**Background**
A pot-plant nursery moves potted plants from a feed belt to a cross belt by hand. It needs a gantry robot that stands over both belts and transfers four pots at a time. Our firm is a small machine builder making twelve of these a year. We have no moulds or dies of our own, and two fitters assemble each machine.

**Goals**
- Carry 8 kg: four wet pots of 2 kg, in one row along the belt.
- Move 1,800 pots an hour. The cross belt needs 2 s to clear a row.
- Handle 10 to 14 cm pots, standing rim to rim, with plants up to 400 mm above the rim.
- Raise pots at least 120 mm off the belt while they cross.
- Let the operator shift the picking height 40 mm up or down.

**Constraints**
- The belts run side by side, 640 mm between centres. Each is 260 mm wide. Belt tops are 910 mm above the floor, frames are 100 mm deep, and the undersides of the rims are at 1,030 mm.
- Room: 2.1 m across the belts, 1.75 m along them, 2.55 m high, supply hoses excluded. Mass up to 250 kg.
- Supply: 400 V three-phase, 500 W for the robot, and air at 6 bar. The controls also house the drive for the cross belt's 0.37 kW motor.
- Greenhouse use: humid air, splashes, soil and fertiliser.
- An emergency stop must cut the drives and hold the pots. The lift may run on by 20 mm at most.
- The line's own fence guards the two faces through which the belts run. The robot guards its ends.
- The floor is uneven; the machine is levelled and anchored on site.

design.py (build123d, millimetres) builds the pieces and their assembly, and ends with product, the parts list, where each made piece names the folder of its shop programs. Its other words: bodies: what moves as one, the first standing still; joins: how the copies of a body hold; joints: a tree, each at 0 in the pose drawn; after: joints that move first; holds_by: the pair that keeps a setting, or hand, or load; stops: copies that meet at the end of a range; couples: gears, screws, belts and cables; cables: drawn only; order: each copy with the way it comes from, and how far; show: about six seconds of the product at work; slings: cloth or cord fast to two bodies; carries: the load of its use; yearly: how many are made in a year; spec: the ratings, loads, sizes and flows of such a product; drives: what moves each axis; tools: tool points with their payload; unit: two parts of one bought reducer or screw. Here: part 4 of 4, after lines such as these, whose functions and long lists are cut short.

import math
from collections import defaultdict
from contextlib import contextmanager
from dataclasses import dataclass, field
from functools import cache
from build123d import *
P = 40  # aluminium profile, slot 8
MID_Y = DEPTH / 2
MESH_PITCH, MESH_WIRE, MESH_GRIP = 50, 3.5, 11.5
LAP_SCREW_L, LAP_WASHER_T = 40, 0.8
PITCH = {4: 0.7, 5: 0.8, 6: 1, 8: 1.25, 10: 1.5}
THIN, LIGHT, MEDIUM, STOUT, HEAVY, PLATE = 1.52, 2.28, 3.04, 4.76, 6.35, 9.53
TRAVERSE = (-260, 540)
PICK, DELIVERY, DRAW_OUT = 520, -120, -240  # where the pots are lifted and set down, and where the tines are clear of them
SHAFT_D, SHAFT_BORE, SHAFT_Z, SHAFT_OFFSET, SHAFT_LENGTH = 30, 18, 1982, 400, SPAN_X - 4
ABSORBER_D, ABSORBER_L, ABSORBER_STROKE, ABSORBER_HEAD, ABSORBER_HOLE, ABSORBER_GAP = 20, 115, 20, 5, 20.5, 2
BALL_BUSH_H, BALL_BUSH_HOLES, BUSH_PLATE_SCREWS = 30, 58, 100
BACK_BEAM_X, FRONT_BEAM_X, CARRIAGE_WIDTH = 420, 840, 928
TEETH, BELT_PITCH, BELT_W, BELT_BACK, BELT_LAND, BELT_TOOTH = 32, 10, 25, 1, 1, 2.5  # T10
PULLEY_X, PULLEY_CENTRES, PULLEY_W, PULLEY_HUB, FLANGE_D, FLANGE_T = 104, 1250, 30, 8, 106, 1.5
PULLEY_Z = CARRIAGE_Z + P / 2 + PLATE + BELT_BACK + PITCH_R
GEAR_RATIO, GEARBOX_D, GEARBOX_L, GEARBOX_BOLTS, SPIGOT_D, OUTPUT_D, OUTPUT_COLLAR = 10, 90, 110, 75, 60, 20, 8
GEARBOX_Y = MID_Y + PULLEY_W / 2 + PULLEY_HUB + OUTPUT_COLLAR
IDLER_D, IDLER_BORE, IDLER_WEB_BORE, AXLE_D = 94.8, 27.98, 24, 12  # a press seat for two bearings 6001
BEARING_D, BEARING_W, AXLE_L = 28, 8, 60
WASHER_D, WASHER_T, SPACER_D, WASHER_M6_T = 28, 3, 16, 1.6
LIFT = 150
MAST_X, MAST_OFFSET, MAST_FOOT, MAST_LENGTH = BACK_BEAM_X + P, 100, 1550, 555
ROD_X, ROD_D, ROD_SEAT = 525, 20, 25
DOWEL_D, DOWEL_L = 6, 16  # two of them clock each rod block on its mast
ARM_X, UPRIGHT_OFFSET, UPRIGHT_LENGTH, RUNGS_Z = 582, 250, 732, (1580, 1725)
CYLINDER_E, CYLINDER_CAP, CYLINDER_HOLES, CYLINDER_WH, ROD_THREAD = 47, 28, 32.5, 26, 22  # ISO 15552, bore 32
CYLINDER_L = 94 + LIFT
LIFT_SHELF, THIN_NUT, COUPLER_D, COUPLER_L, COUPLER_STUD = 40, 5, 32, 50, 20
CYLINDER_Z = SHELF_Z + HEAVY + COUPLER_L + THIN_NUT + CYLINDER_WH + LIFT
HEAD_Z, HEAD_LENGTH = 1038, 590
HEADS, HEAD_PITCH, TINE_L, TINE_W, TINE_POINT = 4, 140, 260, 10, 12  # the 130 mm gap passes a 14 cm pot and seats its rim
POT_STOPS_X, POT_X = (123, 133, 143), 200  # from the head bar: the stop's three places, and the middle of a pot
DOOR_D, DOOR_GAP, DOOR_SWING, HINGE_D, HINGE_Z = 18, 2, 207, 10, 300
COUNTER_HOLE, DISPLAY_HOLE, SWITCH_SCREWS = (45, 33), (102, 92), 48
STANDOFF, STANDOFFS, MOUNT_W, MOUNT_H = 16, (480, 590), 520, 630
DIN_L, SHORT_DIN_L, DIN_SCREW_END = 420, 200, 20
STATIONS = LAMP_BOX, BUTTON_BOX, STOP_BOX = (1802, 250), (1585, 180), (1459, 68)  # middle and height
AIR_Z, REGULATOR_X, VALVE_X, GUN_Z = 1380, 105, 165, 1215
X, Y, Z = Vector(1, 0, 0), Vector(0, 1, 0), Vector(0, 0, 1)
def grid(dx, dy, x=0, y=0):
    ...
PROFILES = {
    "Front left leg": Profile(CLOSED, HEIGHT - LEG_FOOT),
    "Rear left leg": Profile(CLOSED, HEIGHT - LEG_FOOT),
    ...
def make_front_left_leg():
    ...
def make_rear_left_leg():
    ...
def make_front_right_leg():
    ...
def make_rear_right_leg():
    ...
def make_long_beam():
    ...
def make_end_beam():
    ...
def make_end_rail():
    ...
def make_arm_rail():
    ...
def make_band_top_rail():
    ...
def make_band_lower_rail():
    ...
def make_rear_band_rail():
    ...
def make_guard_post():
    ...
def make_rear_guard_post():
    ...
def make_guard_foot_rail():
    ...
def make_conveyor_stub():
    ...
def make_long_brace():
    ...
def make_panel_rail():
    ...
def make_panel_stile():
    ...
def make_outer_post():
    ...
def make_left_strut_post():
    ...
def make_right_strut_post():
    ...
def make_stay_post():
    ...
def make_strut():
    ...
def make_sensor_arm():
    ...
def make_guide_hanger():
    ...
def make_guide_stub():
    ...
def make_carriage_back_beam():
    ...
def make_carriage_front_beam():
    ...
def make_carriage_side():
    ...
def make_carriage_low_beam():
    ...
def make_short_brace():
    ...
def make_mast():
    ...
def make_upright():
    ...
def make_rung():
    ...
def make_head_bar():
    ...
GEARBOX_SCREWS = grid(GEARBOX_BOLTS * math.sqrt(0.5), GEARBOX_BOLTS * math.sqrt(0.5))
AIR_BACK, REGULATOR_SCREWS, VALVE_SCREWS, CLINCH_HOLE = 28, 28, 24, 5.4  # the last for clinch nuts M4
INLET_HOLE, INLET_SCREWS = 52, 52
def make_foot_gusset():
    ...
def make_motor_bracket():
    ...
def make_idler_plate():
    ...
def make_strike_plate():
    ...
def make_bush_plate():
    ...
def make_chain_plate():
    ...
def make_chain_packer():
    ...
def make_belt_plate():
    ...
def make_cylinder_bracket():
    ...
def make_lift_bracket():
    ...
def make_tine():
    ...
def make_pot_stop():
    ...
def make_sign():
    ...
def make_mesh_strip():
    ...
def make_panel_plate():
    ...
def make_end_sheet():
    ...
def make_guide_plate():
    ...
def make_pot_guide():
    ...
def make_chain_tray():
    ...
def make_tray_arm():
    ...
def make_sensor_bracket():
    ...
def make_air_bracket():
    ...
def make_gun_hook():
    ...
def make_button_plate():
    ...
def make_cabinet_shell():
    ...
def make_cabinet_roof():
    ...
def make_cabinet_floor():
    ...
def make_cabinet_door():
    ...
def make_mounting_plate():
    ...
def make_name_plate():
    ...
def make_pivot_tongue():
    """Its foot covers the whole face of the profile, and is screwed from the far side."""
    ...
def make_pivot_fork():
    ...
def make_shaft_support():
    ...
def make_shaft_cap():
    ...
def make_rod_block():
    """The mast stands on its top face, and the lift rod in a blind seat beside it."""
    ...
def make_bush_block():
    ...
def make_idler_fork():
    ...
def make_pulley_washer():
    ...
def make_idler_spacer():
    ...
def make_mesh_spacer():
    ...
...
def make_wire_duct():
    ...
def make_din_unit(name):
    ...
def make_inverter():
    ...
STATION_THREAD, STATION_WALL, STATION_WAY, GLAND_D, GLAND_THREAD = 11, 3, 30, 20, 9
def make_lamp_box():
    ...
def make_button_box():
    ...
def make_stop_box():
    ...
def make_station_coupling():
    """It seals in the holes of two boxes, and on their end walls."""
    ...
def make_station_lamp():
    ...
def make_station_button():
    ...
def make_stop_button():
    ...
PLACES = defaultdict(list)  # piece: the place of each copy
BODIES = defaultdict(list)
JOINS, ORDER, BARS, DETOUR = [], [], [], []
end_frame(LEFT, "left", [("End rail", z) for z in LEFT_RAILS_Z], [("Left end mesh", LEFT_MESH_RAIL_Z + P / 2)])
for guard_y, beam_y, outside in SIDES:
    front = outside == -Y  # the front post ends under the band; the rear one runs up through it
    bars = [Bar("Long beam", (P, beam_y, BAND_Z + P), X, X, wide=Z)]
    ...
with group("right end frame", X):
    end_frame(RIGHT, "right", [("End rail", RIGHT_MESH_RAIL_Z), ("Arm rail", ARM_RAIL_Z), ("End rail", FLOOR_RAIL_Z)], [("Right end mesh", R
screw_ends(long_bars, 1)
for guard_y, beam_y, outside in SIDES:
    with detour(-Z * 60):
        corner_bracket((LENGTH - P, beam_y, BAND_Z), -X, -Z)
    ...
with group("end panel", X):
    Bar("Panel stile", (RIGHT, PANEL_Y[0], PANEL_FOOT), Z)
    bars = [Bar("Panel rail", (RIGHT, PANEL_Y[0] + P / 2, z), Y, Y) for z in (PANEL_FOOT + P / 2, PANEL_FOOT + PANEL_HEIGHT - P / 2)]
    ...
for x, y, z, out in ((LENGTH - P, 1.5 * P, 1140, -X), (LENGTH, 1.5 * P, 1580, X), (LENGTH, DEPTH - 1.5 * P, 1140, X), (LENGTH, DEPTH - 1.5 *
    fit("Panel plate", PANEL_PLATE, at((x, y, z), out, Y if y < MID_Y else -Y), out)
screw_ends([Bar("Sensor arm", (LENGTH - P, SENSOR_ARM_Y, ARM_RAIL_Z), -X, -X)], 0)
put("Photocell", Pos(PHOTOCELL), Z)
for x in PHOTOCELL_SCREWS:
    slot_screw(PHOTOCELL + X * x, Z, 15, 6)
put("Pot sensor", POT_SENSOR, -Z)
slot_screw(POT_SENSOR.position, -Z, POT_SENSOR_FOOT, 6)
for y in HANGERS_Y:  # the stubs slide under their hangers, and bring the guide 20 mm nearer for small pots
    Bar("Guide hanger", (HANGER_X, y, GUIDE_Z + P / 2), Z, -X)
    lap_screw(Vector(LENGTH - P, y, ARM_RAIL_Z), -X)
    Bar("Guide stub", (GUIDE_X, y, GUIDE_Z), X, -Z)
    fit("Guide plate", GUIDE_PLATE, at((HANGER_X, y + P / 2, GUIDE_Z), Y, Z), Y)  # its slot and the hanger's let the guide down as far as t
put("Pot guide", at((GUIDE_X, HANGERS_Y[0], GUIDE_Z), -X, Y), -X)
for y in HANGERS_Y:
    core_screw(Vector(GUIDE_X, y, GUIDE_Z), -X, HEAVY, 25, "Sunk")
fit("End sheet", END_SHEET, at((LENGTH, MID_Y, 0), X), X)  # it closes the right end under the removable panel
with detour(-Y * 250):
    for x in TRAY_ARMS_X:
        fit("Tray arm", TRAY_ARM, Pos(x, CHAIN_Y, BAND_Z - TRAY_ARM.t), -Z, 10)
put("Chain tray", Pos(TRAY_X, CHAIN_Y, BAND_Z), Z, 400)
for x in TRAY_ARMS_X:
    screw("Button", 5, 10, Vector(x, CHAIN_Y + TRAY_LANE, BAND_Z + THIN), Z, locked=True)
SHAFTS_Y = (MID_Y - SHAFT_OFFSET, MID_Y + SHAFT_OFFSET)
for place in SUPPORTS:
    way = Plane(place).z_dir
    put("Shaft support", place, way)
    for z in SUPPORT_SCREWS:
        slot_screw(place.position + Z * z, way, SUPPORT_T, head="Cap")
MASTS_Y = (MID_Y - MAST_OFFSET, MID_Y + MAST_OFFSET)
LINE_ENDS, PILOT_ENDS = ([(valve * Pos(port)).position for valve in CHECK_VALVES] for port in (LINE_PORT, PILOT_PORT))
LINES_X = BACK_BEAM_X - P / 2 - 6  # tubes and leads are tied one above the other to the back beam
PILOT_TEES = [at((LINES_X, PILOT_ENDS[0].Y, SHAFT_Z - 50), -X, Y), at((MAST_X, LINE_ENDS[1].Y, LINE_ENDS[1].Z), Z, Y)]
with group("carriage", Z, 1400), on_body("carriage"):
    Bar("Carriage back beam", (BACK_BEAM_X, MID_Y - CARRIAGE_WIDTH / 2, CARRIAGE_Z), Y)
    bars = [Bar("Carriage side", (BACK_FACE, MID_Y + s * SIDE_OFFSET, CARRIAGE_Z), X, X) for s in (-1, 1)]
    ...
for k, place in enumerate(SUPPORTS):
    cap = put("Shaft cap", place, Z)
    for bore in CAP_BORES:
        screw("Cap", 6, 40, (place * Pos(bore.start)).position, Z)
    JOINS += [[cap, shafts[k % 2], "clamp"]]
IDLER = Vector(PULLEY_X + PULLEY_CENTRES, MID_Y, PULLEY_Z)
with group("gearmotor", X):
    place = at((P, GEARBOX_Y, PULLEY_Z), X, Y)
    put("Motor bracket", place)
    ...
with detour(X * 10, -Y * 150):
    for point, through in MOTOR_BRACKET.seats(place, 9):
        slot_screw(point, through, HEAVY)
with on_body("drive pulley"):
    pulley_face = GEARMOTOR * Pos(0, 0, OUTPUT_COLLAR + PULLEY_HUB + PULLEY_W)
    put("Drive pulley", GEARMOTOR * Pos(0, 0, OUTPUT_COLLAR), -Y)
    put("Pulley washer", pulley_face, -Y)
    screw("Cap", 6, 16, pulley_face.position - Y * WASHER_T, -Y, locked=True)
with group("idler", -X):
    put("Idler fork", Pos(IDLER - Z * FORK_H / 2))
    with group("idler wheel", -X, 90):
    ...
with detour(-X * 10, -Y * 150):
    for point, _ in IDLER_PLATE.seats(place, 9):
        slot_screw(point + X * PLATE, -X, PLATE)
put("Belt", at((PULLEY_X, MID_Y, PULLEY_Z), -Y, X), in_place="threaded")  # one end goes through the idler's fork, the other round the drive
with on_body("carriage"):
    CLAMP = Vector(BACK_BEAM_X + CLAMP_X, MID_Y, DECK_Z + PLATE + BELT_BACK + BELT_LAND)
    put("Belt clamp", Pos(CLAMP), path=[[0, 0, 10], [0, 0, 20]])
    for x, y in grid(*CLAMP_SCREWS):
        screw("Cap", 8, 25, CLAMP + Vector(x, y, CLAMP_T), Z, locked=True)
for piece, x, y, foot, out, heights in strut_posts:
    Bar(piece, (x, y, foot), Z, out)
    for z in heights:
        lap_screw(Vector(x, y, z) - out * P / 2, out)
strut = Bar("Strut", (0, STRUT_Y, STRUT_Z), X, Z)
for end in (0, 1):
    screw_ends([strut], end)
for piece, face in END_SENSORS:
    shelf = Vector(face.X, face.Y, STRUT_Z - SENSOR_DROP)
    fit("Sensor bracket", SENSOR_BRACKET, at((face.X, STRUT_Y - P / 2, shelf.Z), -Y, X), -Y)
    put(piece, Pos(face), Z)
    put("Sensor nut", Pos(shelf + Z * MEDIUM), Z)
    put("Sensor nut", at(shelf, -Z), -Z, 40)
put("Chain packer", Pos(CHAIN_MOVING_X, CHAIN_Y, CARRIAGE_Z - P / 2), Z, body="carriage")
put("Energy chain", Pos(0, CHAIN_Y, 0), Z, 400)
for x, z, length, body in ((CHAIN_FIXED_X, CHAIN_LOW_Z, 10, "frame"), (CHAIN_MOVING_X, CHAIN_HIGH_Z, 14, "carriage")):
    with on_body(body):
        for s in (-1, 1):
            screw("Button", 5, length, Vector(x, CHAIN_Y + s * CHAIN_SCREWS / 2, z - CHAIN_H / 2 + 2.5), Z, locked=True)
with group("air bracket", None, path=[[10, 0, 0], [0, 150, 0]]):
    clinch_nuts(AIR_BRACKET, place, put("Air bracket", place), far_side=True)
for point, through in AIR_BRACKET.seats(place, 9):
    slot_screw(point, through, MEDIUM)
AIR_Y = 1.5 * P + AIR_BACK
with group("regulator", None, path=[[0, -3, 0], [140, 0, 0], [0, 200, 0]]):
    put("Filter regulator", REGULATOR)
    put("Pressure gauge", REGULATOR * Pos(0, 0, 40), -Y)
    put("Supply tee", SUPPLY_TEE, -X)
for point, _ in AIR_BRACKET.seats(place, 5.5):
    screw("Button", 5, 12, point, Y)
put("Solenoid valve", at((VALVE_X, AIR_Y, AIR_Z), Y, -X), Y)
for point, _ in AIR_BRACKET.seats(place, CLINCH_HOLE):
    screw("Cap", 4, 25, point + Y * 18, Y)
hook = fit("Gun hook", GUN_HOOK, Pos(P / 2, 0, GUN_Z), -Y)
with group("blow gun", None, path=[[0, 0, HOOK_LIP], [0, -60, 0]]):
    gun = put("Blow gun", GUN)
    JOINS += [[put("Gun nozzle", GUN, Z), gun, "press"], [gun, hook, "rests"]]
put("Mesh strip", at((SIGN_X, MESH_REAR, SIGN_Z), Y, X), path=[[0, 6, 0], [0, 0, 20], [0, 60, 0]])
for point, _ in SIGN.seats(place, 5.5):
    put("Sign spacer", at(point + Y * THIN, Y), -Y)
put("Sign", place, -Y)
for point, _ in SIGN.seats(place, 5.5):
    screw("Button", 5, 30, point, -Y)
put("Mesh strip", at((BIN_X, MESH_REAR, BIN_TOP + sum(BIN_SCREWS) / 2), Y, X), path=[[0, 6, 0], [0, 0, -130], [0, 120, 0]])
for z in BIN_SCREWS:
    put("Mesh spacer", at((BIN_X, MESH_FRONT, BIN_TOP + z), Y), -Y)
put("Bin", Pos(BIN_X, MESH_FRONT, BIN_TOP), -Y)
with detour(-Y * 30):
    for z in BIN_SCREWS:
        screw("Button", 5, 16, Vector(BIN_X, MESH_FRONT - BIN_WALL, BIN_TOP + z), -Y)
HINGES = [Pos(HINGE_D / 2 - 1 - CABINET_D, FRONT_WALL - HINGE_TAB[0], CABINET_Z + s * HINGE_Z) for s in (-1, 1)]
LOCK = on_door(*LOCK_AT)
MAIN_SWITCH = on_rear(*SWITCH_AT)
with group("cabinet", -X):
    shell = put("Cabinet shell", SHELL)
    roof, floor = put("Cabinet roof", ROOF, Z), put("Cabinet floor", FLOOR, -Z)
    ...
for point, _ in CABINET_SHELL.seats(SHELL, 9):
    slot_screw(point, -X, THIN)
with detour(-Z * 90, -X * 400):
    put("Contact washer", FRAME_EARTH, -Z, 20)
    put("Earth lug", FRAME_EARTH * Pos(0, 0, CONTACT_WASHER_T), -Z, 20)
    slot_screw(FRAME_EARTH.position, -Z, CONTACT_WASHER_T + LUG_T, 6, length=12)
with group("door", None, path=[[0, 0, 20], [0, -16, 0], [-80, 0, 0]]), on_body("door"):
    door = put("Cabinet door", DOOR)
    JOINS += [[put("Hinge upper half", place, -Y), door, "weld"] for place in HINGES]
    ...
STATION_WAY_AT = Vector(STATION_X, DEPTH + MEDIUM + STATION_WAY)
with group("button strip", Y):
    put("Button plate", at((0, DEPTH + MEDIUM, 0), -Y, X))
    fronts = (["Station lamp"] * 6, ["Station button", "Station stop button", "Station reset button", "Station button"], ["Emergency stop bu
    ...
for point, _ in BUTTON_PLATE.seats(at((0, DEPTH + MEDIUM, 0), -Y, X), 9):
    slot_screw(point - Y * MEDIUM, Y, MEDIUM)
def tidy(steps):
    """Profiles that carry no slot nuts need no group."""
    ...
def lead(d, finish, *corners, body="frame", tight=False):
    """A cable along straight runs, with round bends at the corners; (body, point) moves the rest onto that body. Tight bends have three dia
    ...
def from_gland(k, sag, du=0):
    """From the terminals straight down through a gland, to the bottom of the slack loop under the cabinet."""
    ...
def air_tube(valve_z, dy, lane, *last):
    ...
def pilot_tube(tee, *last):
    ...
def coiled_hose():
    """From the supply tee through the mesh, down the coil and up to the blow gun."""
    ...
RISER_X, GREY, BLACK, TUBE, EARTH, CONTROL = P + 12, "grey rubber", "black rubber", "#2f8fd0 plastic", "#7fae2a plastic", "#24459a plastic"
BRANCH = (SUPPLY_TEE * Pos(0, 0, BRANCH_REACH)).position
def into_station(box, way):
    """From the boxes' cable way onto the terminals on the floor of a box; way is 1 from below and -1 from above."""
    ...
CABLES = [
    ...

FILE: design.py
    lead(10, GREY, *from_gland(5, 1040), STATION_WAY_AT + Z * 1040, *into_station(STOP_BOX, 1)),
    *[lead(d, GREY, *into_station(low, -1)[::-1], *into_station(high, 1)) for d, low, high in ((8, STOP_BOX, BUTTON_BOX), (6, BUTTON_BOX, LAMP_BOX))],
    # Air, 6 bar: supply hose > tee, with the blow gun on its other end > filter regulator > soft-start and dump valve > 5/3 valve > two tubes through the energy chain.
    # Each tube feeds its side of the cylinder through a check valve, and opens the other's through a pilot tube; both throttle the air that leaves.
    # The controller starts with the valve set to lower, so the soft start fills the cap side before the first lift. For service, each check valve is vented by hand.
    lead(10, TUBE, BRANCH - Z * 8, BRANCH - Z * 150, (100, 100, 1120), (100, 100, 720), (85, 20, 380), (35, -55, 140), (0, -85, 5), (-50, -145, 5)),
    lead(8, TUBE, (REGULATOR_X + DUMP_OUTLET, BRANCH.Y, AIR_Z), (VALVE_X + 130, BRANCH.Y, AIR_Z), (VALVE_X + 130, AIR_Y + 35, AIR_Z), (VALVE_X + 75, AIR_Y + 35, AIR_Z),
         (VALVE_X + 53, AIR_Y + 9, AIR_Z), (VALVE_X + 27, AIR_Y + 9, AIR_Z)),
    air_tube(AIR_Z - 22, 0, 4, PILOT_TEES[0].position - Z * 70, (LINES_X, LINE_ENDS[0].Y, LINE_ENDS[0].Z), LINE_ENDS[0]),
    air_tube(AIR_Z + 22, -9, 12, (LINES_X, LINE_ENDS[1].Y, LINE_ENDS[1].Z), LINE_ENDS[1]),
    pilot_tube(PILOT_TEES[0], PILOT_TEES[0].position + X * 85, (LINES_X + 85, PILOT_ENDS[1].Y, PILOT_ENDS[1].Z)),
    pilot_tube(PILOT_TEES[1], PILOT_TEES[1].position - Z * 130, (MAST_X, PILOT_ENDS[0].Y, PILOT_ENDS[0].Z)),
    coiled_hose(),
]

# ---------------------------------------------------------------- the product

def folder(name):
    return name.lower().replace(" ", "_")


def made(material, finish, *names):
    return {name: {"folder": folder(name), "material": material, "finish": finish} for name in names}


def bought(what, material, finish, grams, threads=(), **more):
    return {"bought": what, "material": material, "finish": finish, "grams": grams, **({"threads": list(threads)} if threads else {}), **more}


def thread(d, start, end, pitch=None, male=False):
    return {"male": male, "d": d, "pitch": pitch or PITCH[d], "from": list(start), "to": list(end)}


def tapped(d, points, z0, z1):
    return [thread(d, (x, y, z0), (x, y, z1)) for x, y in points]


def nut_thread(d, pitch, height):
    return [thread(d, (0, 0, 0), (0, 0, height), pitch)]


def barrel(d, z0, z1, pitch=1.5):
    return [thread(d, (0, 0, z0), (0, 0, z1), pitch, True)]


GEARMOTOR_NAME = "planetary gearbox 10:1 with IEC 63 induction motor 0.25 kW 1350 rpm 400 V, spring brake 4 N m 24 V and incremental encoder"
CYLINDER_NAME = "ISO air cylinder 32 x 150, magnetic piston, 483 N at 6 bar, with two reed switches 24 V"
LOCK_NAME, SWITCH_NAME = "quarter-turn cabinet lock with lever handle", "rotary main switch 32 A 400 V, 3-pole, plate 64 x 64"
LAMPS_NAME, BUTTONS_NAME, STOP_NAME = "control station IP66 with 6 LED lamps 24 V", "control station IP66 with 4 push buttons 24 V", "control station IP66 with one latching emergency stop button, 2 NC, 24 V"
HINGE_NAME, GUN_NAME = "lift-off cabinet hinge 10 x 50 with welding tabs", "blow gun with bent nozzle, 10 bar"
DISPLAY_NAME, BEACON_NAME = "operator display 24 V 3 W, 4 keys", "LED beacon 24 V 2 W, red"
STANDARDS = {"Cap": "ISO4762", "Button": "ISO7380", "Sunk": "ISO10642", "Hex": "ISO4017", "Set": "ISO4026"}
CABINET_GREY, ALUMINIUM = "#c9c7b4 paint", "anodised aluminium"
station_threads = lambda box: tapped(4, [(0, s * (box[1] / 2 - 12)) for s in (-1, 1)], 0, STATION_THREAD)

PIECES = {
    **made("aluminium 6063-T6", ALUMINIUM, *PROFILES),
    **made("aluminium 6061-T6", "aluminium", "Pivot tongue", "Pivot fork", "Shaft support", "Shaft cap", "Bush block", "Idler fork", "Idler wheel"),
    **made("aluminium 6061-T6", "black paint", "Rod block", "Idler plate"),
    **made("aluminium 6061-T6", "aluminium", "Belt plate", "Bush plate", "Chain plate", "Chain packer", "Mesh strip", "Strike plate"),
    **made("aluminium 5052-H32", "#e6e0d6 paint", "Sign"),
    **made("aluminium 5052-H32", "#63676d paint", "Name plate", "End sheet"),
    **made("mild steel S235", "#2b2623 paint", "Foot gusset", "Motor bracket", "Cylinder bracket", "Lift bracket", "Tray arm"),
    **made("mild steel S235", "#7a4a38 paint", "Pot guide"),
    **made("stainless steel 304", "stainless steel", "Tine", "Pot stop", "Panel plate", "Guide plate", "Sensor bracket", "Button plate", "Pulley washer", "Idler spacer", "Gun hook", "Mesh spacer", "Sign spacer"),
    **made("galvanised steel DX51D", "zinc steel", "Mounting plate", "Air bracket"),
    **made("steel DC01", "#2b2623 paint", "Chain tray"),
    **made("steel DC01", CABINET_GREY, "Cabinet shell", "Cabinet roof", "Cabinet floor", "Cabinet door"),

    **{name: {"bought": f"{STANDARDS[name.split()[0]]} {name.split()[2]}", "finish": "zinc steel"} for name in PLACES if " screw M" in name},
    **{f"Slot nut M{d}": bought(f"T-slot nut for profile, slot 8, M{d}, drop-in with ball, steel", "mild steel", "zinc steel", 12.6, tapped(d, [(0, 0)], 1.2, -6.4)) for d in (6, 8)},
    "Lap screw with washer": bought(f"socket cap screw M8 x {LAP_SCREW_L} 8.8 with captive serrated washer 13 x {LAP_WASHER_T}", "bolt steel 23MnB4", "zinc steel", 21, barrel(8, 0, LAP_WASHER_T - LAP_SCREW_L, PITCH[8])),
    "Dowel": {"bought": f"ISO2338 {DOWEL_D}x{DOWEL_L}"},  # m6
    "Lock nut M8": {"bought": "ISO7040 M8"},
    "Nut M8": {"bought": "ISO4032 M8"},
    "Nut M6": {"bought": "ISO4032 M6"},
    "Foot nut M10": {"bought": "ISO4032 M10"},
    "Rod nut": {"bought": "ISO4032 M10x1.25"},
    "Rod lock nut": {"bought": "ISO4035 M10x1.25"},
    "Washer M6": {"bought": "ISO7089 M6"},
    "Clinch nut": {"bought": "CLINCH M4"},
    "Idler axle": {"bought": f"ISO2338 {AXLE_D}x{AXLE_L}"},  # h8, so that it pushes through the bearings
    "Idler circlip": bought("bore circlip DIN 472 28 x 1.2, groove 29.4 x 1.3", "spring steel", "blackened steel", 1.8, flexible=True),
    "Earth lug": bought("crimp ring terminal M6, 4-6 mm2", "copper, tinned", "tin", 2),
    "Contact washer": bought("toothed contact washer M6, 18 x 1.4", "spring steel", "zinc steel", 2.4),  # it bites through the anodising
    "Standoff": {"bought": f"STANDOFF M6x{STANDOFF}"},
    "Sensor nut": bought("sensor nut M12 x 1", "brass", "nickel", 3, nut_thread(12, 1, 4)),
    "Panel nut": bought("panel nut M22 x 1.5", "pa6", "black plastic", 2, nut_thread(22, 1.5, 5)),
    "Gland nut": bought("gland locknut M20 x 1.5", "pa6", "light grey plastic", 2, nut_thread(20, 1.5, 5)),
    "Corner bracket": bought("die-cast angle bracket 40 x 40 for profile, slot 8", "aluminium", "#4a4540 paint", 55),
    "End cap": bought("profile end cap 40 x 40", "pa6", "black plastic", 6),
    "Levelling foot": bought("levelling foot M10 x 85, base 40, 300 kg", "zinc steel", "zinc steel", 130, barrel(10, FOOT_H, FOOT_H + FOOT_STUD)),
    **{name: {"bought": f"welded wire mesh 50 x 50 x {MESH_WIRE}, galvanised, cropped for an opening of {w:.0f} x {h:.0f}", "material": "galvanised steel", "finish": "zinc steel"} for name, (w, h, *_) in MESHES.items()},
    "Bin": bought("plant container 2 l", "pp", "black plastic", 140),
    "Guide shaft": {"bought": f"hardened ground hollow shaft 30 h6 x {SHAFT_BORE} x {SHAFT_LENGTH}, hard chromed", "material": "hardened shaft steel", "finish": "chrome"},
    "Lift rod": {"bought": f"hardened ground stainless shaft 20 h6 x {ROD_LENGTH}", "material": "stainless steel 420", "finish": "stainless steel"},
    "Ball bush": bought("housed linear ball bush 30, block 78 x 72 x 59.5, 1570 N", "aluminium", "#3a3a3a paint", 735, tapped(8, grid(BALL_BUSH_HOLES, BALL_BUSH_HOLES), 0, 18)),
    "Lift bush": bought("flanged plain bush 20 x 23 x 21.5, flange 30, plastic", "acetal (POM)", "#d8c56a plastic", 4),
    "Shock absorber": bought("adjustable hydraulic shock absorber M20 x 1.5, stroke 20, 40 J", "steel C45", "blackened steel", 180, barrel(ABSORBER_D, ABSORBER_HEAD + ABSORBER_STROKE, ABSORBER_L)),
    "Absorber nut": bought("thin nut M20 x 1.5, 24 across flats", "mild steel", "zinc steel", 9, nut_thread(ABSORBER_D, 1.5, 6)),
    "Belt": bought("timing belt T10, 25 wide, steel cords, open-ended, 2820 long", "TPU", "#30302e plastic", 330, flexible=True),
    "Drive pulley": bought("timing pulley T10, 32 teeth, 25 mm belt, bore 20, keyway", "aluminium 6061", "aluminium", 600),
    "Belt clamp": bought("toothed clamp plate for T10 belt, 25 wide", "aluminium 6061", "aluminium", 290),
    "Idler bearing inner ring": {"bought": "BEARING 6001"},
    "Idler bearing outer ring": {"bought": "BEARING 6001"},
    "Gearbox housing": bought(GEARMOTOR_NAME, "aluminium", "#2c2f33 paint", 1700, tapped(6, GEARBOX_SCREWS, 0, -14)),
    "Gearbox output": bought(GEARMOTOR_NAME, "steel C45", "steel", 700, tapped(6, [(0, 0)], OUTPUT_END, OUTPUT_END - 16)),
    "Motor housing": bought(GEARMOTOR_NAME, "aluminium", "#2c2f33 paint", 1100),
    "Motor stator": bought(GEARMOTOR_NAME, "electrical steel and copper", "copper", 2300),
    "Motor rotor": bought(GEARMOTOR_NAME, "steel C45", "steel", 1300),
    "Motor brake": bought(GEARMOTOR_NAME, "mild steel", "zinc steel", 900),
    "Motor encoder": bought(GEARMOTOR_NAME, "aluminium", "black plastic", 90),
    "Motor cowl": bought(GEARMOTOR_NAME, "mild steel", "black paint", 350),
    "Inductive sensor": bought("inductive sensor M12, 24 V, 8 mm range on all metals, home and slow-down switch", "brass", "nickel", 30, barrel(12, 3, 45, 1)),
    "Overtravel sensor": bought("inductive sensor M12, 24 V, 8 mm range on all metals, normally closed", "brass", "nickel", 30, barrel(12, 3, 45, 1)),
    "Photocell": bought("photocell 24 V, diffuse, 1 m range", "abs", "black plastic", 90),
    "Pot sensor": bought("photocell 24 V, diffuse, 300 mm range, with bracket", "abs", "black plastic", 70),
    "Energy chain": bought("energy chain 25 x 50, radius 75, 27 links, with end brackets and strain-relief combs", "pa6", "black plastic", 700),
    "Cylinder body": bought(CYLINDER_NAME, "aluminium", ALUMINIUM, 690, tapped(6, grid(CYLINDER_HOLES, CYLINDER_HOLES), 0, -16)
                            + [thread(PORT_D, (0, CYLINDER_E / 2, z), (0, CYLINDER_E / 2 - 10, z), PORT_PITCH) for z in PORTS_Z]),
    "Cylinder rod": bought(CYLINDER_NAME, "chromed steel C45", "chrome", 250, barrel(10, CYLINDER_WH + LIFT, CYLINDER_WH + LIFT + ROD_THREAD, 1.25)),
    "Rod coupler": bought("self-aligning rod coupler M10 x 1.25, 2 mm and 4 degrees of play", "steel C45", "zinc steel", 210,
                          barrel(10, 0, -COUPLER_STUD, 1.25) + [thread(10, (0, 0, COUPLER_L), (0, 0, COUPLER_L - ROD_THREAD), 1.25)]),
    "Check valve": bought("pilot-operated check valve with exhaust throttle and hand vent G1/8, 6 mm tube, 4 mm pilot", "brass", "nickel", 35, barrel(PORT_D, 0, -6, PORT_PITCH)),
    "Supply tee": bought("push-in branch tee G1/4, for 10 and 8 mm tube", "brass", "nickel", 40, barrel(INLET_D, 0, -8, INLET_PITCH)),
    "Pilot tee": bought("push-in tee for 6 mm tube, 4 mm branch", "acetal (POM)", "black plastic", 7),
    "Reed switch": bought(CYLINDER_NAME, "pa6", "black plastic", 4),
    "Filter regulator": bought("filter regulator G1/4 with soft-start and dump valve 24 V, 0 to 10 bar", "aluminium", "#8d8578 paint", 520,
                               tapped(5, [(s * REGULATOR_SCREWS / 2, 0) for s in (-1, 1)], 0, 10)
                               + [thread(PORT_D, (0, 0, 40), (0, 0, 30), PORT_PITCH), thread(INLET_D, (INLET_X, 0, 20), (INLET_X + 11, 0, 20), INLET_PITCH)]),
    "Pressure gauge": bought("flat pressure gauge 40, G1/8 at the back, 0 to 10 bar", "mild steel", "white paint", 50, barrel(PORT_D, 0, -7, PORT_PITCH)),
    "Solenoid valve": bought("pneumatic solenoid valve 5/3, centre exhausted, G1/8, two coils 24 V DC 3 W, with fittings and silencers", "aluminium", "aluminium", 240),
    "Blow gun": bought(GUN_NAME, "acetal (POM)", "#1b2456 plastic", 110),
    "Gun nozzle": bought(GUN_NAME, "mild steel", "nickel", 25),
    "Hinge lower half": bought(HINGE_NAME, "mild steel S235", CABINET_GREY, 24),
    "Hinge upper half": bought(HINGE_NAME, "mild steel S235", CABINET_GREY, 18),
    "Earth stud": bought("earthing weld stud M6 x 16 with flange", "mild steel S235", "copper", 5, barrel(6, 3, 16, 1)),
    "Door gasket": bought("hollow door seal 15 x 25, wall 2, EPDM sponge, self-adhesive, 50 N a metre at 25%", "foam", "dark grey rubber", 170),
    "Lock housing": bought(LOCK_NAME, "zinc", "chrome", 45, barrel(22, 0, -LOCK_DEEP)),
    "Lock handle": bought(LOCK_NAME, "zinc", "chrome", 80),
    "Lock cam": bought(LOCK_NAME, "mild steel", "zinc steel", 18),
    "DIN rail": bought("top-hat rail 35 x 7.5, cut to length 420", "galvanised steel", "zinc steel", 150),
    "Short DIN rail": bought("top-hat rail 35 x 7.5, cut to length 200", "galvanised steel", "zinc steel", 70),
    "Wire duct": bought("slotted wiring duct 25 x 40", "pvc", "grey plastic", 70),
    "Inverter": bought("frequency inverter 400 V 0.37 kW 1.2 A with safe torque off", "abs", "dark grey plastic", 1100),
    "Circuit breaker": bought("circuit breaker 3-pole C6 A 400 V", "pa6", "light grey plastic", 340),
    "Contactor": bought("contactor 3-pole 9 A 400 V, coil 24 V DC with suppressor, auxiliary contacts 1 NO and 1 NC mirror", "pa6", "grey plastic", 450),
    "Power supply": bought("rail power supply 400 V to 24 V 5 A", "aluminium", "aluminium", 600),
    "Safety relay": bought("two-channel safety relay 24 V, 2 instant and 2 delayed contacts, delay set to 0.6 s", "pa6", "yellow plastic", 190),
    "Brake relay": bought("solid-state relay 24 V DC 5 A with varistor, for the rail", "pa6", "grey plastic", 50),
    "Overtravel relay": bought("interface relay 24 V, 2 changeover contacts 8 A, with socket", "pa6", "grey plastic", 70),
    "Fuse terminals": bought("rail fuse terminal blocks 5 x 20, 2 ways, with quick fuses 1 A and 2 A, 24 V", "pa6", "black plastic", 40),
    "Controller": bought("PLC 24 V, 24 inputs, 24 transistor outputs 0.5 A, encoder counter", "abs", "dark grey plastic", 550),
    "Terminal row": bought("rail terminal blocks 2.5 mm2, 60 ways", "pa6", "grey plastic", 460),
    "Power terminals": bought("rail terminal blocks 6 mm2, 12 ways, 6 of them earth", "pa6", "grey plastic", 220),
    "Cable gland": bought("cable gland M20 x 1.5, cable 5 to 12 mm, nylon, IP68", "pa6", "light grey plastic", 13, barrel(20, 0, -9)),
    "Multiple gland": bought("cable gland M20 x 1.5 with multi-hole insert, cables 3 to 4 mm, nylon, IP68", "pa6", "light grey plastic", 14, barrel(20, 0, -9)),
    "Blanking plug": bought("blanking plug M20 x 1.5, nylon, IP68", "pa6", "light grey plastic", 5, barrel(20, 0, -9)),
    "Mains inlet": bought("panel inlet CEE 16 A 400 V, 5-pole", "pa6", "red plastic", 130, tapped(4, grid(INLET_SCREWS, INLET_SCREWS), 0, 8)),
    "Beacon base": bought(BEACON_NAME, "pa6", "black plastic", 70, barrel(22, 0, -14)),
    "Beacon lens": bought(BEACON_NAME, "pc", "#c8101c plastic", 30),
    "Filter fan": bought("filter fan 24 V 5 W, 160 x 160, snap-in", "abs", "#b59a83 plastic", 420),
    "Outlet filter": bought("outlet filter 160 x 160, snap-in", "abs", "#b59a83 plastic", 160),
    "Hour counter": bought("hour counter 24 V, snap-in", "abs", "black plastic", 50),
    "Main switch body": bought(SWITCH_NAME, "pa6", "black plastic", 170, tapped(4, grid(SWITCH_SCREWS, SWITCH_SCREWS), -THIN, -THIN - 12)),
    "Main switch plate": bought(SWITCH_NAME, "abs", "grey plastic", 20),
    "Main switch knob": bought(SWITCH_NAME, "pa6", "black plastic", 16),
    "Display": bought(DISPLAY_NAME, "abs", "#aab4b8 plastic", 220),
    "Display screen": bought(DISPLAY_NAME, "pc", "black plastic", 4),
    "Start button": bought("push button 22 mm, momentary, 1 NO, 24 V", "pa6", "black plastic", 35, barrel(22, 0, -14)),
    "Stop button": bought("push button 22 mm, momentary, 1 NC, 24 V", "pa6", "red plastic", 35, barrel(22, 0, -14)),
    "Lamp box": bought(LAMPS_NAME, "abs", "#dedcd0 plastic", 280, station_threads(LAMP_BOX)),
    "Station lamp": bought(LAMPS_NAME, "pc", "#b3141f plastic", 15),
    "Button box": bought(BUTTONS_NAME, "abs", "#dedcd0 plastic", 210, station_threads(BUTTON_BOX)),
    "Station button": bought(BUTTONS_NAME, "pa6", "#2c3a34 plastic", 25),
    "Station stop button": bought(BUTTONS_NAME, "pa6", "red plastic", 25),
    "Station reset button": bought(BUTTONS_NAME, "pa6", "#2a5f8f plastic", 25),
    "Emergency stop box": bought(STOP_NAME, "abs", "#e8a200 plastic", 110, station_threads(STOP_BOX)
                                 + [thread(GLAND_D, (0, -STOP_BOX[1] / 2, STATION_WAY), (0, GLAND_THREAD - STOP_BOX[1] / 2, STATION_WAY), 1.5)]),
    "Station coupling": bought("sealing coupling M20 between control stations, IP66", "TPE", "dark grey rubber", 2),
    "Emergency stop button": bought(STOP_NAME, "pa6", "red plastic", 30),
}

if __name__ == "__main__":
    def copies(name, piece):
        return [place * piece for place in PLACES[name]]

    assembly = Compound(children=[
        *copies("Front left leg", make_front_left_leg()),  # Front left leg
        *copies("End beam", make_end_beam()),  # End beam
        *copies("End rail", make_end_rail()),  # End rail
        *copies("Cap screw M8x50", make_cap_screw(8, 50)),  # Cap screw M8x50
        *copies("End top mesh", make_mesh("End top mesh")),  # End top mesh
        *copies("Left end mesh", make_mesh("Left end mesh")),  # Left end mesh
        *copies("Rear left leg", make_rear_left_leg()),  # Rear left leg
        *copies("Levelling foot", make_levelling_foot()),  # Levelling foot
        *copies("Foot nut M10", make_nut(10, 16, 8.4)),  # Foot nut M10
        *copies("Foot gusset", make_foot_gusset()),  # Foot gusset
        *copies("Slot nut M8", make_slot_nut(8)),  # Slot nut M8
        *copies("Button screw M8x16", make_button_screw(8, 16)),  # Button screw M8x16
        *copies("Long beam", make_long_beam()),  # Long beam
        *copies("Band lower rail", make_band_lower_rail()),  # Band lower rail
        *copies("Conveyor stub", make_conveyor_stub()),  # Conveyor stub
        *copies("Guard foot rail", make_guard_foot_rail()),  # Guard foot rail
        *copies("Pivot tongue", make_pivot_tongue()),  # Pivot tongue
        *copies("Pivot fork", make_pivot_fork()),  # Pivot fork
        *copies("Long brace", make_long_brace()),  # Long brace
        *copies("Cap screw M8x30", make_cap_screw(8, 30)),  # Cap screw M8x30
        *copies("Button screw M8x50", make_button_screw(8, 50)),  # Button screw M8x50
        *copies("Lock nut M8", make_lock_nut()),  # Lock nut M8
        *copies("Corner bracket", make_corner_bracket()),  # Corner bracket
        *copies("Guard mesh", make_mesh("Guard mesh")),  # Guard mesh
        *copies("Guard post", make_guard_post()),  # Guard post
        *copies("Band mesh", make_mesh("Band mesh")),  # Band mesh
        *copies("Band top rail", make_band_top_rail()),  # Band top rail
        *copies("Rear guard mesh", make_mesh("Rear guard mesh")),  # Rear guard mesh
        *copies("Rear guard post", make_rear_guard_post()),  # Rear guard post
        *copies("Rear band rail", make_rear_band_rail()),  # Rear band rail
        *copies("Rear band mesh", make_mesh("Rear band mesh")),  # Rear band mesh
        *copies("Front right leg", make_front_right_leg()),  # Front right leg
        *copies("Arm rail", make_arm_rail()),  # Arm rail
        *copies("Right end mesh", make_mesh("Right end mesh")),  # Right end mesh
        *copies("Rear right leg", make_rear_right_leg()),  # Rear right leg
        *copies("Outer post", make_outer_post()),  # Outer post
        *copies("Lap screw with washer", make_lap_screw()),  # Lap screw with washer
        *copies("Button screw M8x20", make_button_screw(8, 20)),  # Button screw M8x20
        *copies("Panel stile", make_panel_stile()),  # Panel stile
        *copies("Panel rail", make_panel_rail()),  # Panel rail
        *copies("Panel mesh", make_mesh("Panel mesh")),  # Panel mesh
        *copies("Panel plate", make_panel_plate()),  # Panel plate
        *copies("Button screw M8x14", make_button_screw(8, 14)),  # Button screw M8x14
        *copies("Sensor arm", make_sensor_arm()),  # Sensor arm
        *copies("Photocell", make_photocell()),  # Photocell
        *copies("Slot nut M6", make_slot_nut(6)),  # Slot nut M6
        *copies("Button screw M6x25", make_button_screw(6, 25)),  # Button screw M6x25
        *copies("Pot sensor", make_pot_sensor()),  # Pot sensor
        *copies("Button screw M6x14", make_button_screw(6, 14)),  # Button screw M6x14
        *copies("Guide hanger", make_guide_hanger()),  # Guide hanger
        *copies("Guide stub", make_guide_stub()),  # Guide stub
        *copies("Guide plate", make_guide_plate()),  # Guide plate
        *copies("Pot guide", make_pot_guide()),  # Pot guide
        *copies("End sheet", make_end_sheet()),  # End sheet
        *copies("Sunk screw M8x25", make_sunk_screw(8, 25)),  # Sunk screw M8x25
        *copies("Tray arm", make_tray_arm()),  # Tray arm
        *copies("Chain tray", make_chain_tray()),  # Chain tray
        *copies("Button screw M5x10 with thread lock", make_button_screw(5, 10)),  # Button screw M5x10 with thread lock
        *copies("Shaft support", make_shaft_support()),  # Shaft support
        *copies("Carriage back beam", make_carriage_back_beam()),  # Carriage back beam
        *copies("Carriage side", make_carriage_side()),  # Carriage side
        *copies("Carriage front beam", make_carriage_front_beam()),  # Carriage front beam
        *copies("Strike plate", make_strike_plate()),  # Strike plate
        *copies("Mast", make_mast()),  # Mast
        *copies("Carriage low beam", make_carriage_low_beam()),  # Carriage low beam
        *copies("Short brace", make_short_brace()),  # Short brace
        *copies("Bush plate", make_bush_plate()),  # Bush plate
        *copies("Ball bush", make_ball_bush()),  # Ball bush
        *copies("Button screw M8x20 with thread lock", make_button_screw(8, 20)),  # Button screw M8x20 with thread lock
        *copies("Chain plate", make_chain_plate()),  # Chain plate
        *copies("Belt plate", make_belt_plate()),  # Belt plate
        *copies("Cylinder bracket", make_cylinder_bracket()),  # Cylinder bracket
        *copies("Cylinder body", make_cylinder_body()),  # Cylinder body
        *copies("Cylinder rod", make_cylinder_rod()),  # Cylinder rod
        *copies("Reed switch", make_reed_switch()),  # Reed switch
        *copies("Cap screw M6x16 with thread lock", make_cap_screw(6, 16)),  # Cap screw M6x16 with thread lock
        *copies("Check valve", make_check_valve()),  # Check valve
        *copies("Rod lock nut", make_nut(10, 16, THIN_NUT)),  # Rod lock nut
        *copies("Rod coupler", make_rod_coupler()),  # Rod coupler
        *copies("Pilot tee", make_pilot_tee()),  # Pilot tee
        *copies("Head bar", make_head_bar()),  # Head bar
        *copies("Upright", make_upright()),  # Upright
        *copies("Rung", make_rung()),  # Rung
        *copies("End cap", make_end_cap()),  # End cap
        *copies("Tine", make_tine()),  # Tine
        *copies("Washer M6", make_ring(6.4, 12, WASHER_M6_T)),  # Washer M6
        *copies("Button screw M6x20", make_button_screw(6, 20)),  # Button screw M6x20
        *copies("Pot stop", make_pot_stop()),  # Pot stop
        *copies("Button screw M5x12 with thread lock", make_button_screw(5, 12)),  # Button screw M5x12 with thread lock
        *copies("Bush block", make_bush_block()),  # Bush block
        *copies("Lift bush", make_lift_bush()),  # Lift bush
        *copies("Button screw M6x12 with thread lock", make_button_screw(6, 12)),  # Button screw M6x12 with thread lock
        *copies("Cap screw M8x20", make_cap_screw(8, 20)),  # Cap screw M8x20
        *copies("Lift bracket", make_lift_bracket()),  # Lift bracket
        *copies("Rod nut", make_nut(10, 16, 8.4)),  # Rod nut
        *copies("Rod block", make_rod_block()),  # Rod block
        *copies("Dowel", make_dowel()),  # Dowel
        *copies("Lift rod", make_lift_rod()),  # Lift rod
        *copies("Set screw M6x10 with thread lock", make_set_screw(6, 10)),  # Set screw M6x10 with thread lock
        *copies("Guide shaft", make_guide_shaft()),  # Guide shaft
        *copies("Shaft cap", make_shaft_cap()),  # Shaft cap
        *copies("Cap screw M6x40", make_cap_screw(6, 40)),  # Cap screw M6x40
        *copies("Motor bracket", make_motor_bracket()),  # Motor bracket
        *copies("Gearbox housing", make_gearbox_housing()),  # Gearbox housing
        *copies("Gearbox output", make_gearbox_output()),  # Gearbox output
        *copies("Motor housing", make_motor_housing()),  # Motor housing
        *copies("Motor stator", make_motor_stator()),  # Motor stator
        *copies("Motor rotor", make_motor_rotor()),  # Motor rotor
        *copies("Motor brake", make_motor_brake()),  # Motor brake
        *copies("Motor encoder", make_motor_encoder()),  # Motor encoder
        *copies("Motor cowl", make_motor_cowl()),  # Motor cowl
        *copies("Shock absorber", make_shock_absorber()),  # Shock absorber
        *copies("Absorber nut", make_nut(20, 24, 6)),  # Absorber nut
        *copies("Drive pulley", make_drive_pulley()),  # Drive pulley
        *copies("Pulley washer", make_pulley_washer()),  # Pulley washer
        *copies("Idler fork", make_idler_fork()),  # Idler fork
        *copies("Idler wheel", make_idler_wheel()),  # Idler wheel
        *copies("Idler bearing inner ring", make_ring(AXLE_D, 17.1, BEARING_W)),  # Idler bearing inner ring
        *copies("Idler bearing outer ring", make_ring(17.2, BEARING_D, BEARING_W)),  # Idler bearing outer ring
        *copies("Idler circlip", make_idler_circlip()),  # Idler circlip
        *copies("Idler spacer", make_idler_spacer()),  # Idler spacer
        *copies("Idler axle", make_idler_axle()),  # Idler axle
        *copies("Idler plate", make_idler_plate()),  # Idler plate
        *copies("Hex screw M8x40", make_hex_screw(8, 40)),  # Hex screw M8x40
        *copies("Nut M8", make_nut(8, 13, 6.8)),  # Nut M8
        *copies("Cap screw M8x25 with thread lock", make_cap_screw(8, 25)),  # Cap screw M8x25 with thread lock
        *copies("Belt", make_belt()),  # Belt
        *copies("Belt clamp", make_belt_clamp()),  # Belt clamp
        *copies("Left strut post", make_left_strut_post()),  # Left strut post
        *copies("Right strut post", make_right_strut_post()),  # Right strut post
        *copies("Stay post", make_stay_post()),  # Stay post
        *copies("Strut", make_strut()),  # Strut
        *copies("Sensor bracket", make_sensor_bracket()),  # Sensor bracket
        *copies("Inductive sensor", make_inductive_sensor()),  # Inductive sensor
        *copies("Sensor nut", make_nut(12, 17, 4)),  # Sensor nut
        *copies("Overtravel sensor", make_inductive_sensor()),  # Overtravel sensor
        *copies("Chain packer", make_chain_packer()),  # Chain packer
        *copies("Energy chain", make_energy_chain()),  # Energy chain
        *copies("Button screw M5x14 with thread lock", make_button_screw(5, 14)),  # Button screw M5x14 with thread lock
        *copies("Air bracket", make_air_bracket()),  # Air bracket
        *copies("Clinch nut", make_clinch_nut()),  # Clinch nut
        *copies("Filter regulator", make_filter_regulator()),  # Filter regulator
        *copies("Pressure gauge", make_pressure_gauge()),  # Pressure gauge
        *copies("Supply tee", make_supply_tee()),  # Supply tee
        *copies("Button screw M5x12", make_button_screw(5, 12)),  # Button screw M5x12
        *copies("Solenoid valve", make_solenoid_valve()),  # Solenoid valve
        *copies("Cap screw M4x25", make_cap_screw(4, 25)),  # Cap screw M4x25
        *copies("Gun hook", make_gun_hook()),  # Gun hook
        *copies("Blow gun", make_blow_gun()),  # Blow gun
        *copies("Gun nozzle", make_gun_nozzle()),  # Gun nozzle
        *copies("Mesh strip", make_mesh_strip()),  # Mesh strip
        *copies("Sign spacer", make_sign_spacer()),  # Sign spacer
        *copies("Sign", make_sign()),  # Sign
        *copies("Button screw M5x30", make_button_screw(5, 30)),  # Button screw M5x30
        *copies("Mesh spacer", make_mesh_spacer()),  # Mesh spacer
        *copies("Bin", make_bin()),  # Bin
        *copies("Button screw M5x16", make_button_screw(5, 16)),  # Button screw M5x16
        *copies("Cabinet shell", make_cabinet_shell()),  # Cabinet shell
        *copies("Cabinet roof", make_cabinet_roof()),  # Cabinet roof
        *copies("Cabinet floor", make_cabinet_floor()),  # Cabinet floor
        *copies("Hinge lower half", make_hinge_lower()),  # Hinge lower half
        *copies("Earth stud", make_earth_stud()),  # Earth stud
        *copies("Earth lug", make_earth_lug()),  # Earth lug
        *copies("Nut M6", make_nut(6, 10, 5.2)),  # Nut M6
        *copies("Standoff", make_ring(6, 8.7, STANDOFF)),  # Standoff
        *copies("Mounting plate", make_mounting_plate()),  # Mounting plate
        *copies("DIN rail", make_din_rail(DIN_L)),  # DIN rail
        *copies("Short DIN rail", make_din_rail(SHORT_DIN_L)),  # Short DIN rail
        *copies("Wire duct", make_wire_duct()),  # Wire duct
        *copies("Inverter", make_inverter()),  # Inverter
        *copies("Button screw M4x8", make_button_screw(4, 8)),  # Button screw M4x8
        *copies("Circuit breaker", make_din_unit("Circuit breaker")),  # Circuit breaker
        *copies("Contactor", make_din_unit("Contactor")),  # Contactor
        *copies("Power supply", make_din_unit("Power supply")),  # Power supply
        *copies("Safety relay", make_din_unit("Safety relay")),  # Safety relay
        *copies("Brake relay", make_din_unit("Brake relay")),  # Brake relay
        *copies("Overtravel relay", make_din_unit("Overtravel relay")),  # Overtravel relay
        *copies("Fuse terminals", make_din_unit("Fuse terminals")),  # Fuse terminals
        *copies("Controller", make_din_unit("Controller")),  # Controller
        *copies("Terminal row", make_din_unit("Terminal row")),  # Terminal row
        *copies("Power terminals", make_din_unit("Power terminals")),  # Power terminals
        *copies("Button screw M6x16", make_button_screw(6, 16)),  # Button screw M6x16
        *copies("Cable gland", make_cable_gland()),  # Cable gland
        *copies("Gland nut", make_nut(20, 24, 5)),  # Gland nut
        *copies("Multiple gland", make_cable_gland()),  # Multiple gland
        *copies("Blanking plug", make_blanking_plug()),  # Blanking plug
        *copies("Mains inlet", make_mains_inlet()),  # Mains inlet
        *copies("Button screw M4x10", make_button_screw(4, 10)),  # Button screw M4x10
        *copies("Beacon base", make_beacon_base()),  # Beacon base
        *copies("Beacon lens", make_beacon_lens()),  # Beacon lens
        *copies("Panel nut", make_nut(22, 26, 5)),  # Panel nut
        *copies("Filter fan", make_filter_fan()),  # Filter fan
        *copies("Outlet filter", make_outlet_filter()),  # Outlet filter
        *copies("Hour counter", make_hour_counter()),  # Hour counter
        *copies("Name plate", make_name_plate()),  # Name plate
        *copies("Main switch body", make_switch_body()),  # Main switch body
        *copies("Main switch plate", make_switch_plate()),  # Main switch plate
        *copies("Main switch knob", make_switch_knob()),  # Main switch knob
        *copies("Button screw M4x16", make_button_screw(4, 16)),  # Button screw M4x16
        *copies("Button screw M8x12", make_button_screw(8, 12)),  # Button screw M8x12
        *copies("Contact washer", make_ring(6.4, 18, CONTACT_WASHER_T)),  # Contact washer
        *copies("Button screw M6x12", make_button_screw(6, 12)),  # Button screw M6x12
        *copies("Cabinet door", make_cabinet_door()),  # Cabinet door
        *copies("Hinge upper half", make_hinge_upper()),  # Hinge upper half
        *copies("Door gasket", make_door_gasket()),  # Door gasket
        *copies("Display", make_display()),  # Display
        *copies("Display screen", make_display_screen()),  # Display screen
        *copies("Start button", make_push_button()),  # Start button
        *copies("Stop button", make_push_button()),  # Stop button
        *copies("Lock housing", make_lock_housing()),  # Lock housing
        *copies("Lock handle", make_lock_handle()),  # Lock handle
        *copies("Lock cam", make_lock_cam()),  # Lock cam
        *copies("Button plate", make_button_plate()),  # Button plate
        *copies("Lamp box", make_lamp_box()),  # Lamp box
        *copies("Station lamp", make_station_lamp()),  # Station lamp
        *copies("Station coupling", make_station_coupling()),  # Station coupling
        *copies("Button box", make_button_box()),  # Button box
        *copies("Station button", make_station_button()),  # Station button
        *copies("Station stop button", make_station_button()),  # Station stop button

        *copies("Station reset button", make_station_button()),  # Station reset button
        *copies("Emergency stop box", make_stop_box()),  # Emergency stop box
        *copies("Emergency stop button", make_stop_button()),  # Emergency stop button
        *copies("Button screw M4x12", make_button_screw(4, 12)),  # Button screw M4x12
    ])

MM_PER_DEGREE = TEETH * BELT_PITCH / 360
TOOL = [ARM_X + POT_X, MID_Y, HEAD_Z - P / 2]
product = {
    "name": "Four-head greenhouse plant pick-up gantry robot",
    "yearly": 12,
    "pieces": PIECES,
    "bodies": dict(BODIES),
    "joins": JOINS,
    "joints": [
        {"name": "traverse", "type": "slide", "on": "frame", "moves": "carriage", "at": [BACK_BEAM_X, SHAFTS_Y[0], SHAFT_Z], "axis": [1, 0, 0], "range": list(TRAVERSE)},
        {"name": "lift", "type": "slide", "on": "carriage", "moves": "slide", "at": [ROD_X, MASTS_Y[0], RUNGS_Z[0]], "axis": [0, 0, 1], "range": [0, LIFT]},
        {"name": "drive pulley", "type": "hinge", "on": "frame", "moves": "drive pulley", "at": [PULLEY_X, MID_Y, PULLEY_Z], "axis": [0, -1, 0]},
        {"name": "rotor", "type": "hinge", "on": "frame", "moves": "rotor", "at": [PULLEY_X, GEARBOX_Y + GEARBOX_L, PULLEY_Z], "axis": [0, -1, 0]},
        {"name": "idler", "type": "hinge", "on": "frame", "moves": "idler", "at": list(IDLER), "axis": [0, -1, 0]},
        # Once it is open, the door can also be lifted off its hinge pins
        {"name": "door", "type": "hinge", "on": "frame", "moves": "door", "at": list(HINGES[0].position), "axis": [0, 0, 1], "range": [0, DOOR_SWING], "after": {"lock": 90}, "holds_by": "hand"},
        {"name": "lock", "type": "hinge", "on": "door", "moves": "lock", "at": list(LOCK.position), "axis": [-1, 0, 0], "range": [0, 90], "holds_by": ["Lock handle-1", "Lock housing-1"]},
        {"name": "main switch", "type": "hinge", "on": "frame", "moves": "main switch", "at": list(MAIN_SWITCH.position), "axis": [0, 1, 0], "range": [0, 90],
         "holds_by": ["Main switch knob-1", "Main switch body-1"]},
    ],
    "stops": [{"joint": "door", "at": DOOR_SWING, "between": ["Cabinet door-1", "End beam-1"]}],
    "couples": [
        {"follows": "drive pulley", "drive": "traverse", "ratio": 1 / MM_PER_DEGREE, "between": ["Drive pulley-1", "Belt clamp-1"], "belt": "Belt-1"},
        {"follows": "idler", "drive": "drive pulley", "between": ["Idler wheel-1", "Drive pulley-1"], "belt": "Belt-1"},
        {"follows": "rotor", "drive": "drive pulley", "ratio": GEAR_RATIO, "between": ["Motor rotor-1", "Gearbox output-1"], "unit": True},
    ],
    # 1.77 N m x 10 x 0.92 at the pulley's pitch radius; the cylinder pulls on 691 mm2 at 6 bar.
    # The lift's brake is the pair of check valves, which shut the air in on both sides of the piston: it stops within about 15 mm.
    "drives": [
        {"joint": "traverse", "by": ["Motor stator-1", "Motor rotor-1"], "rated": 320, "peak": 480, "speed": 720, "brake": True},
        {"joint": "lift", "by": ["Cylinder body-1", "Cylinder rod-1"], "rated": 370, "peak": 415, "speed": 250, "brake": True},
    ],
    "tools": [{"on": f"Tine-{HEADS // 2 + 1}", "at": TOOL, "payload_kg": 8}],
    "slings": [["Energy chain-1", "frame", "carriage"]],
    "cables": CABLES,
    "order": tidy(ORDER),
    "show": [
        {"move": {"traverse": PICK}, "seconds": 1.4},  # in between the pots
        {"move": {"lift": LIFT}, "seconds": 0.9},
        {"move": {"traverse": DELIVERY}, "seconds": 1.6},
        {"move": {"lift": 0}, "seconds": 0.9},
        {"move": {"traverse": DRAW_OUT}, "seconds": 0.7},  # out from under their rims; the cross belt takes them away
        {"move": {"traverse": 0}, "seconds": 1},
    ],
    "carries": [{"on": [f"Tine-{k + 1}" for k in range(HEADS + 1)], "newtons": 80}],
    "spec": {"size": [1800, 1400, 2300], "grams": 195000, "volts": 400, "watts": 500, "use": "greenhouse, indoor",
             "flows": [{"of": "air", "bar": 6, "bore": 3, "in": list(LINE_ENDS[1] + X * 3),
                        "out": [ROD_X, MID_Y, CYLINDER_Z + CYLINDER_L / 2]}]},
}
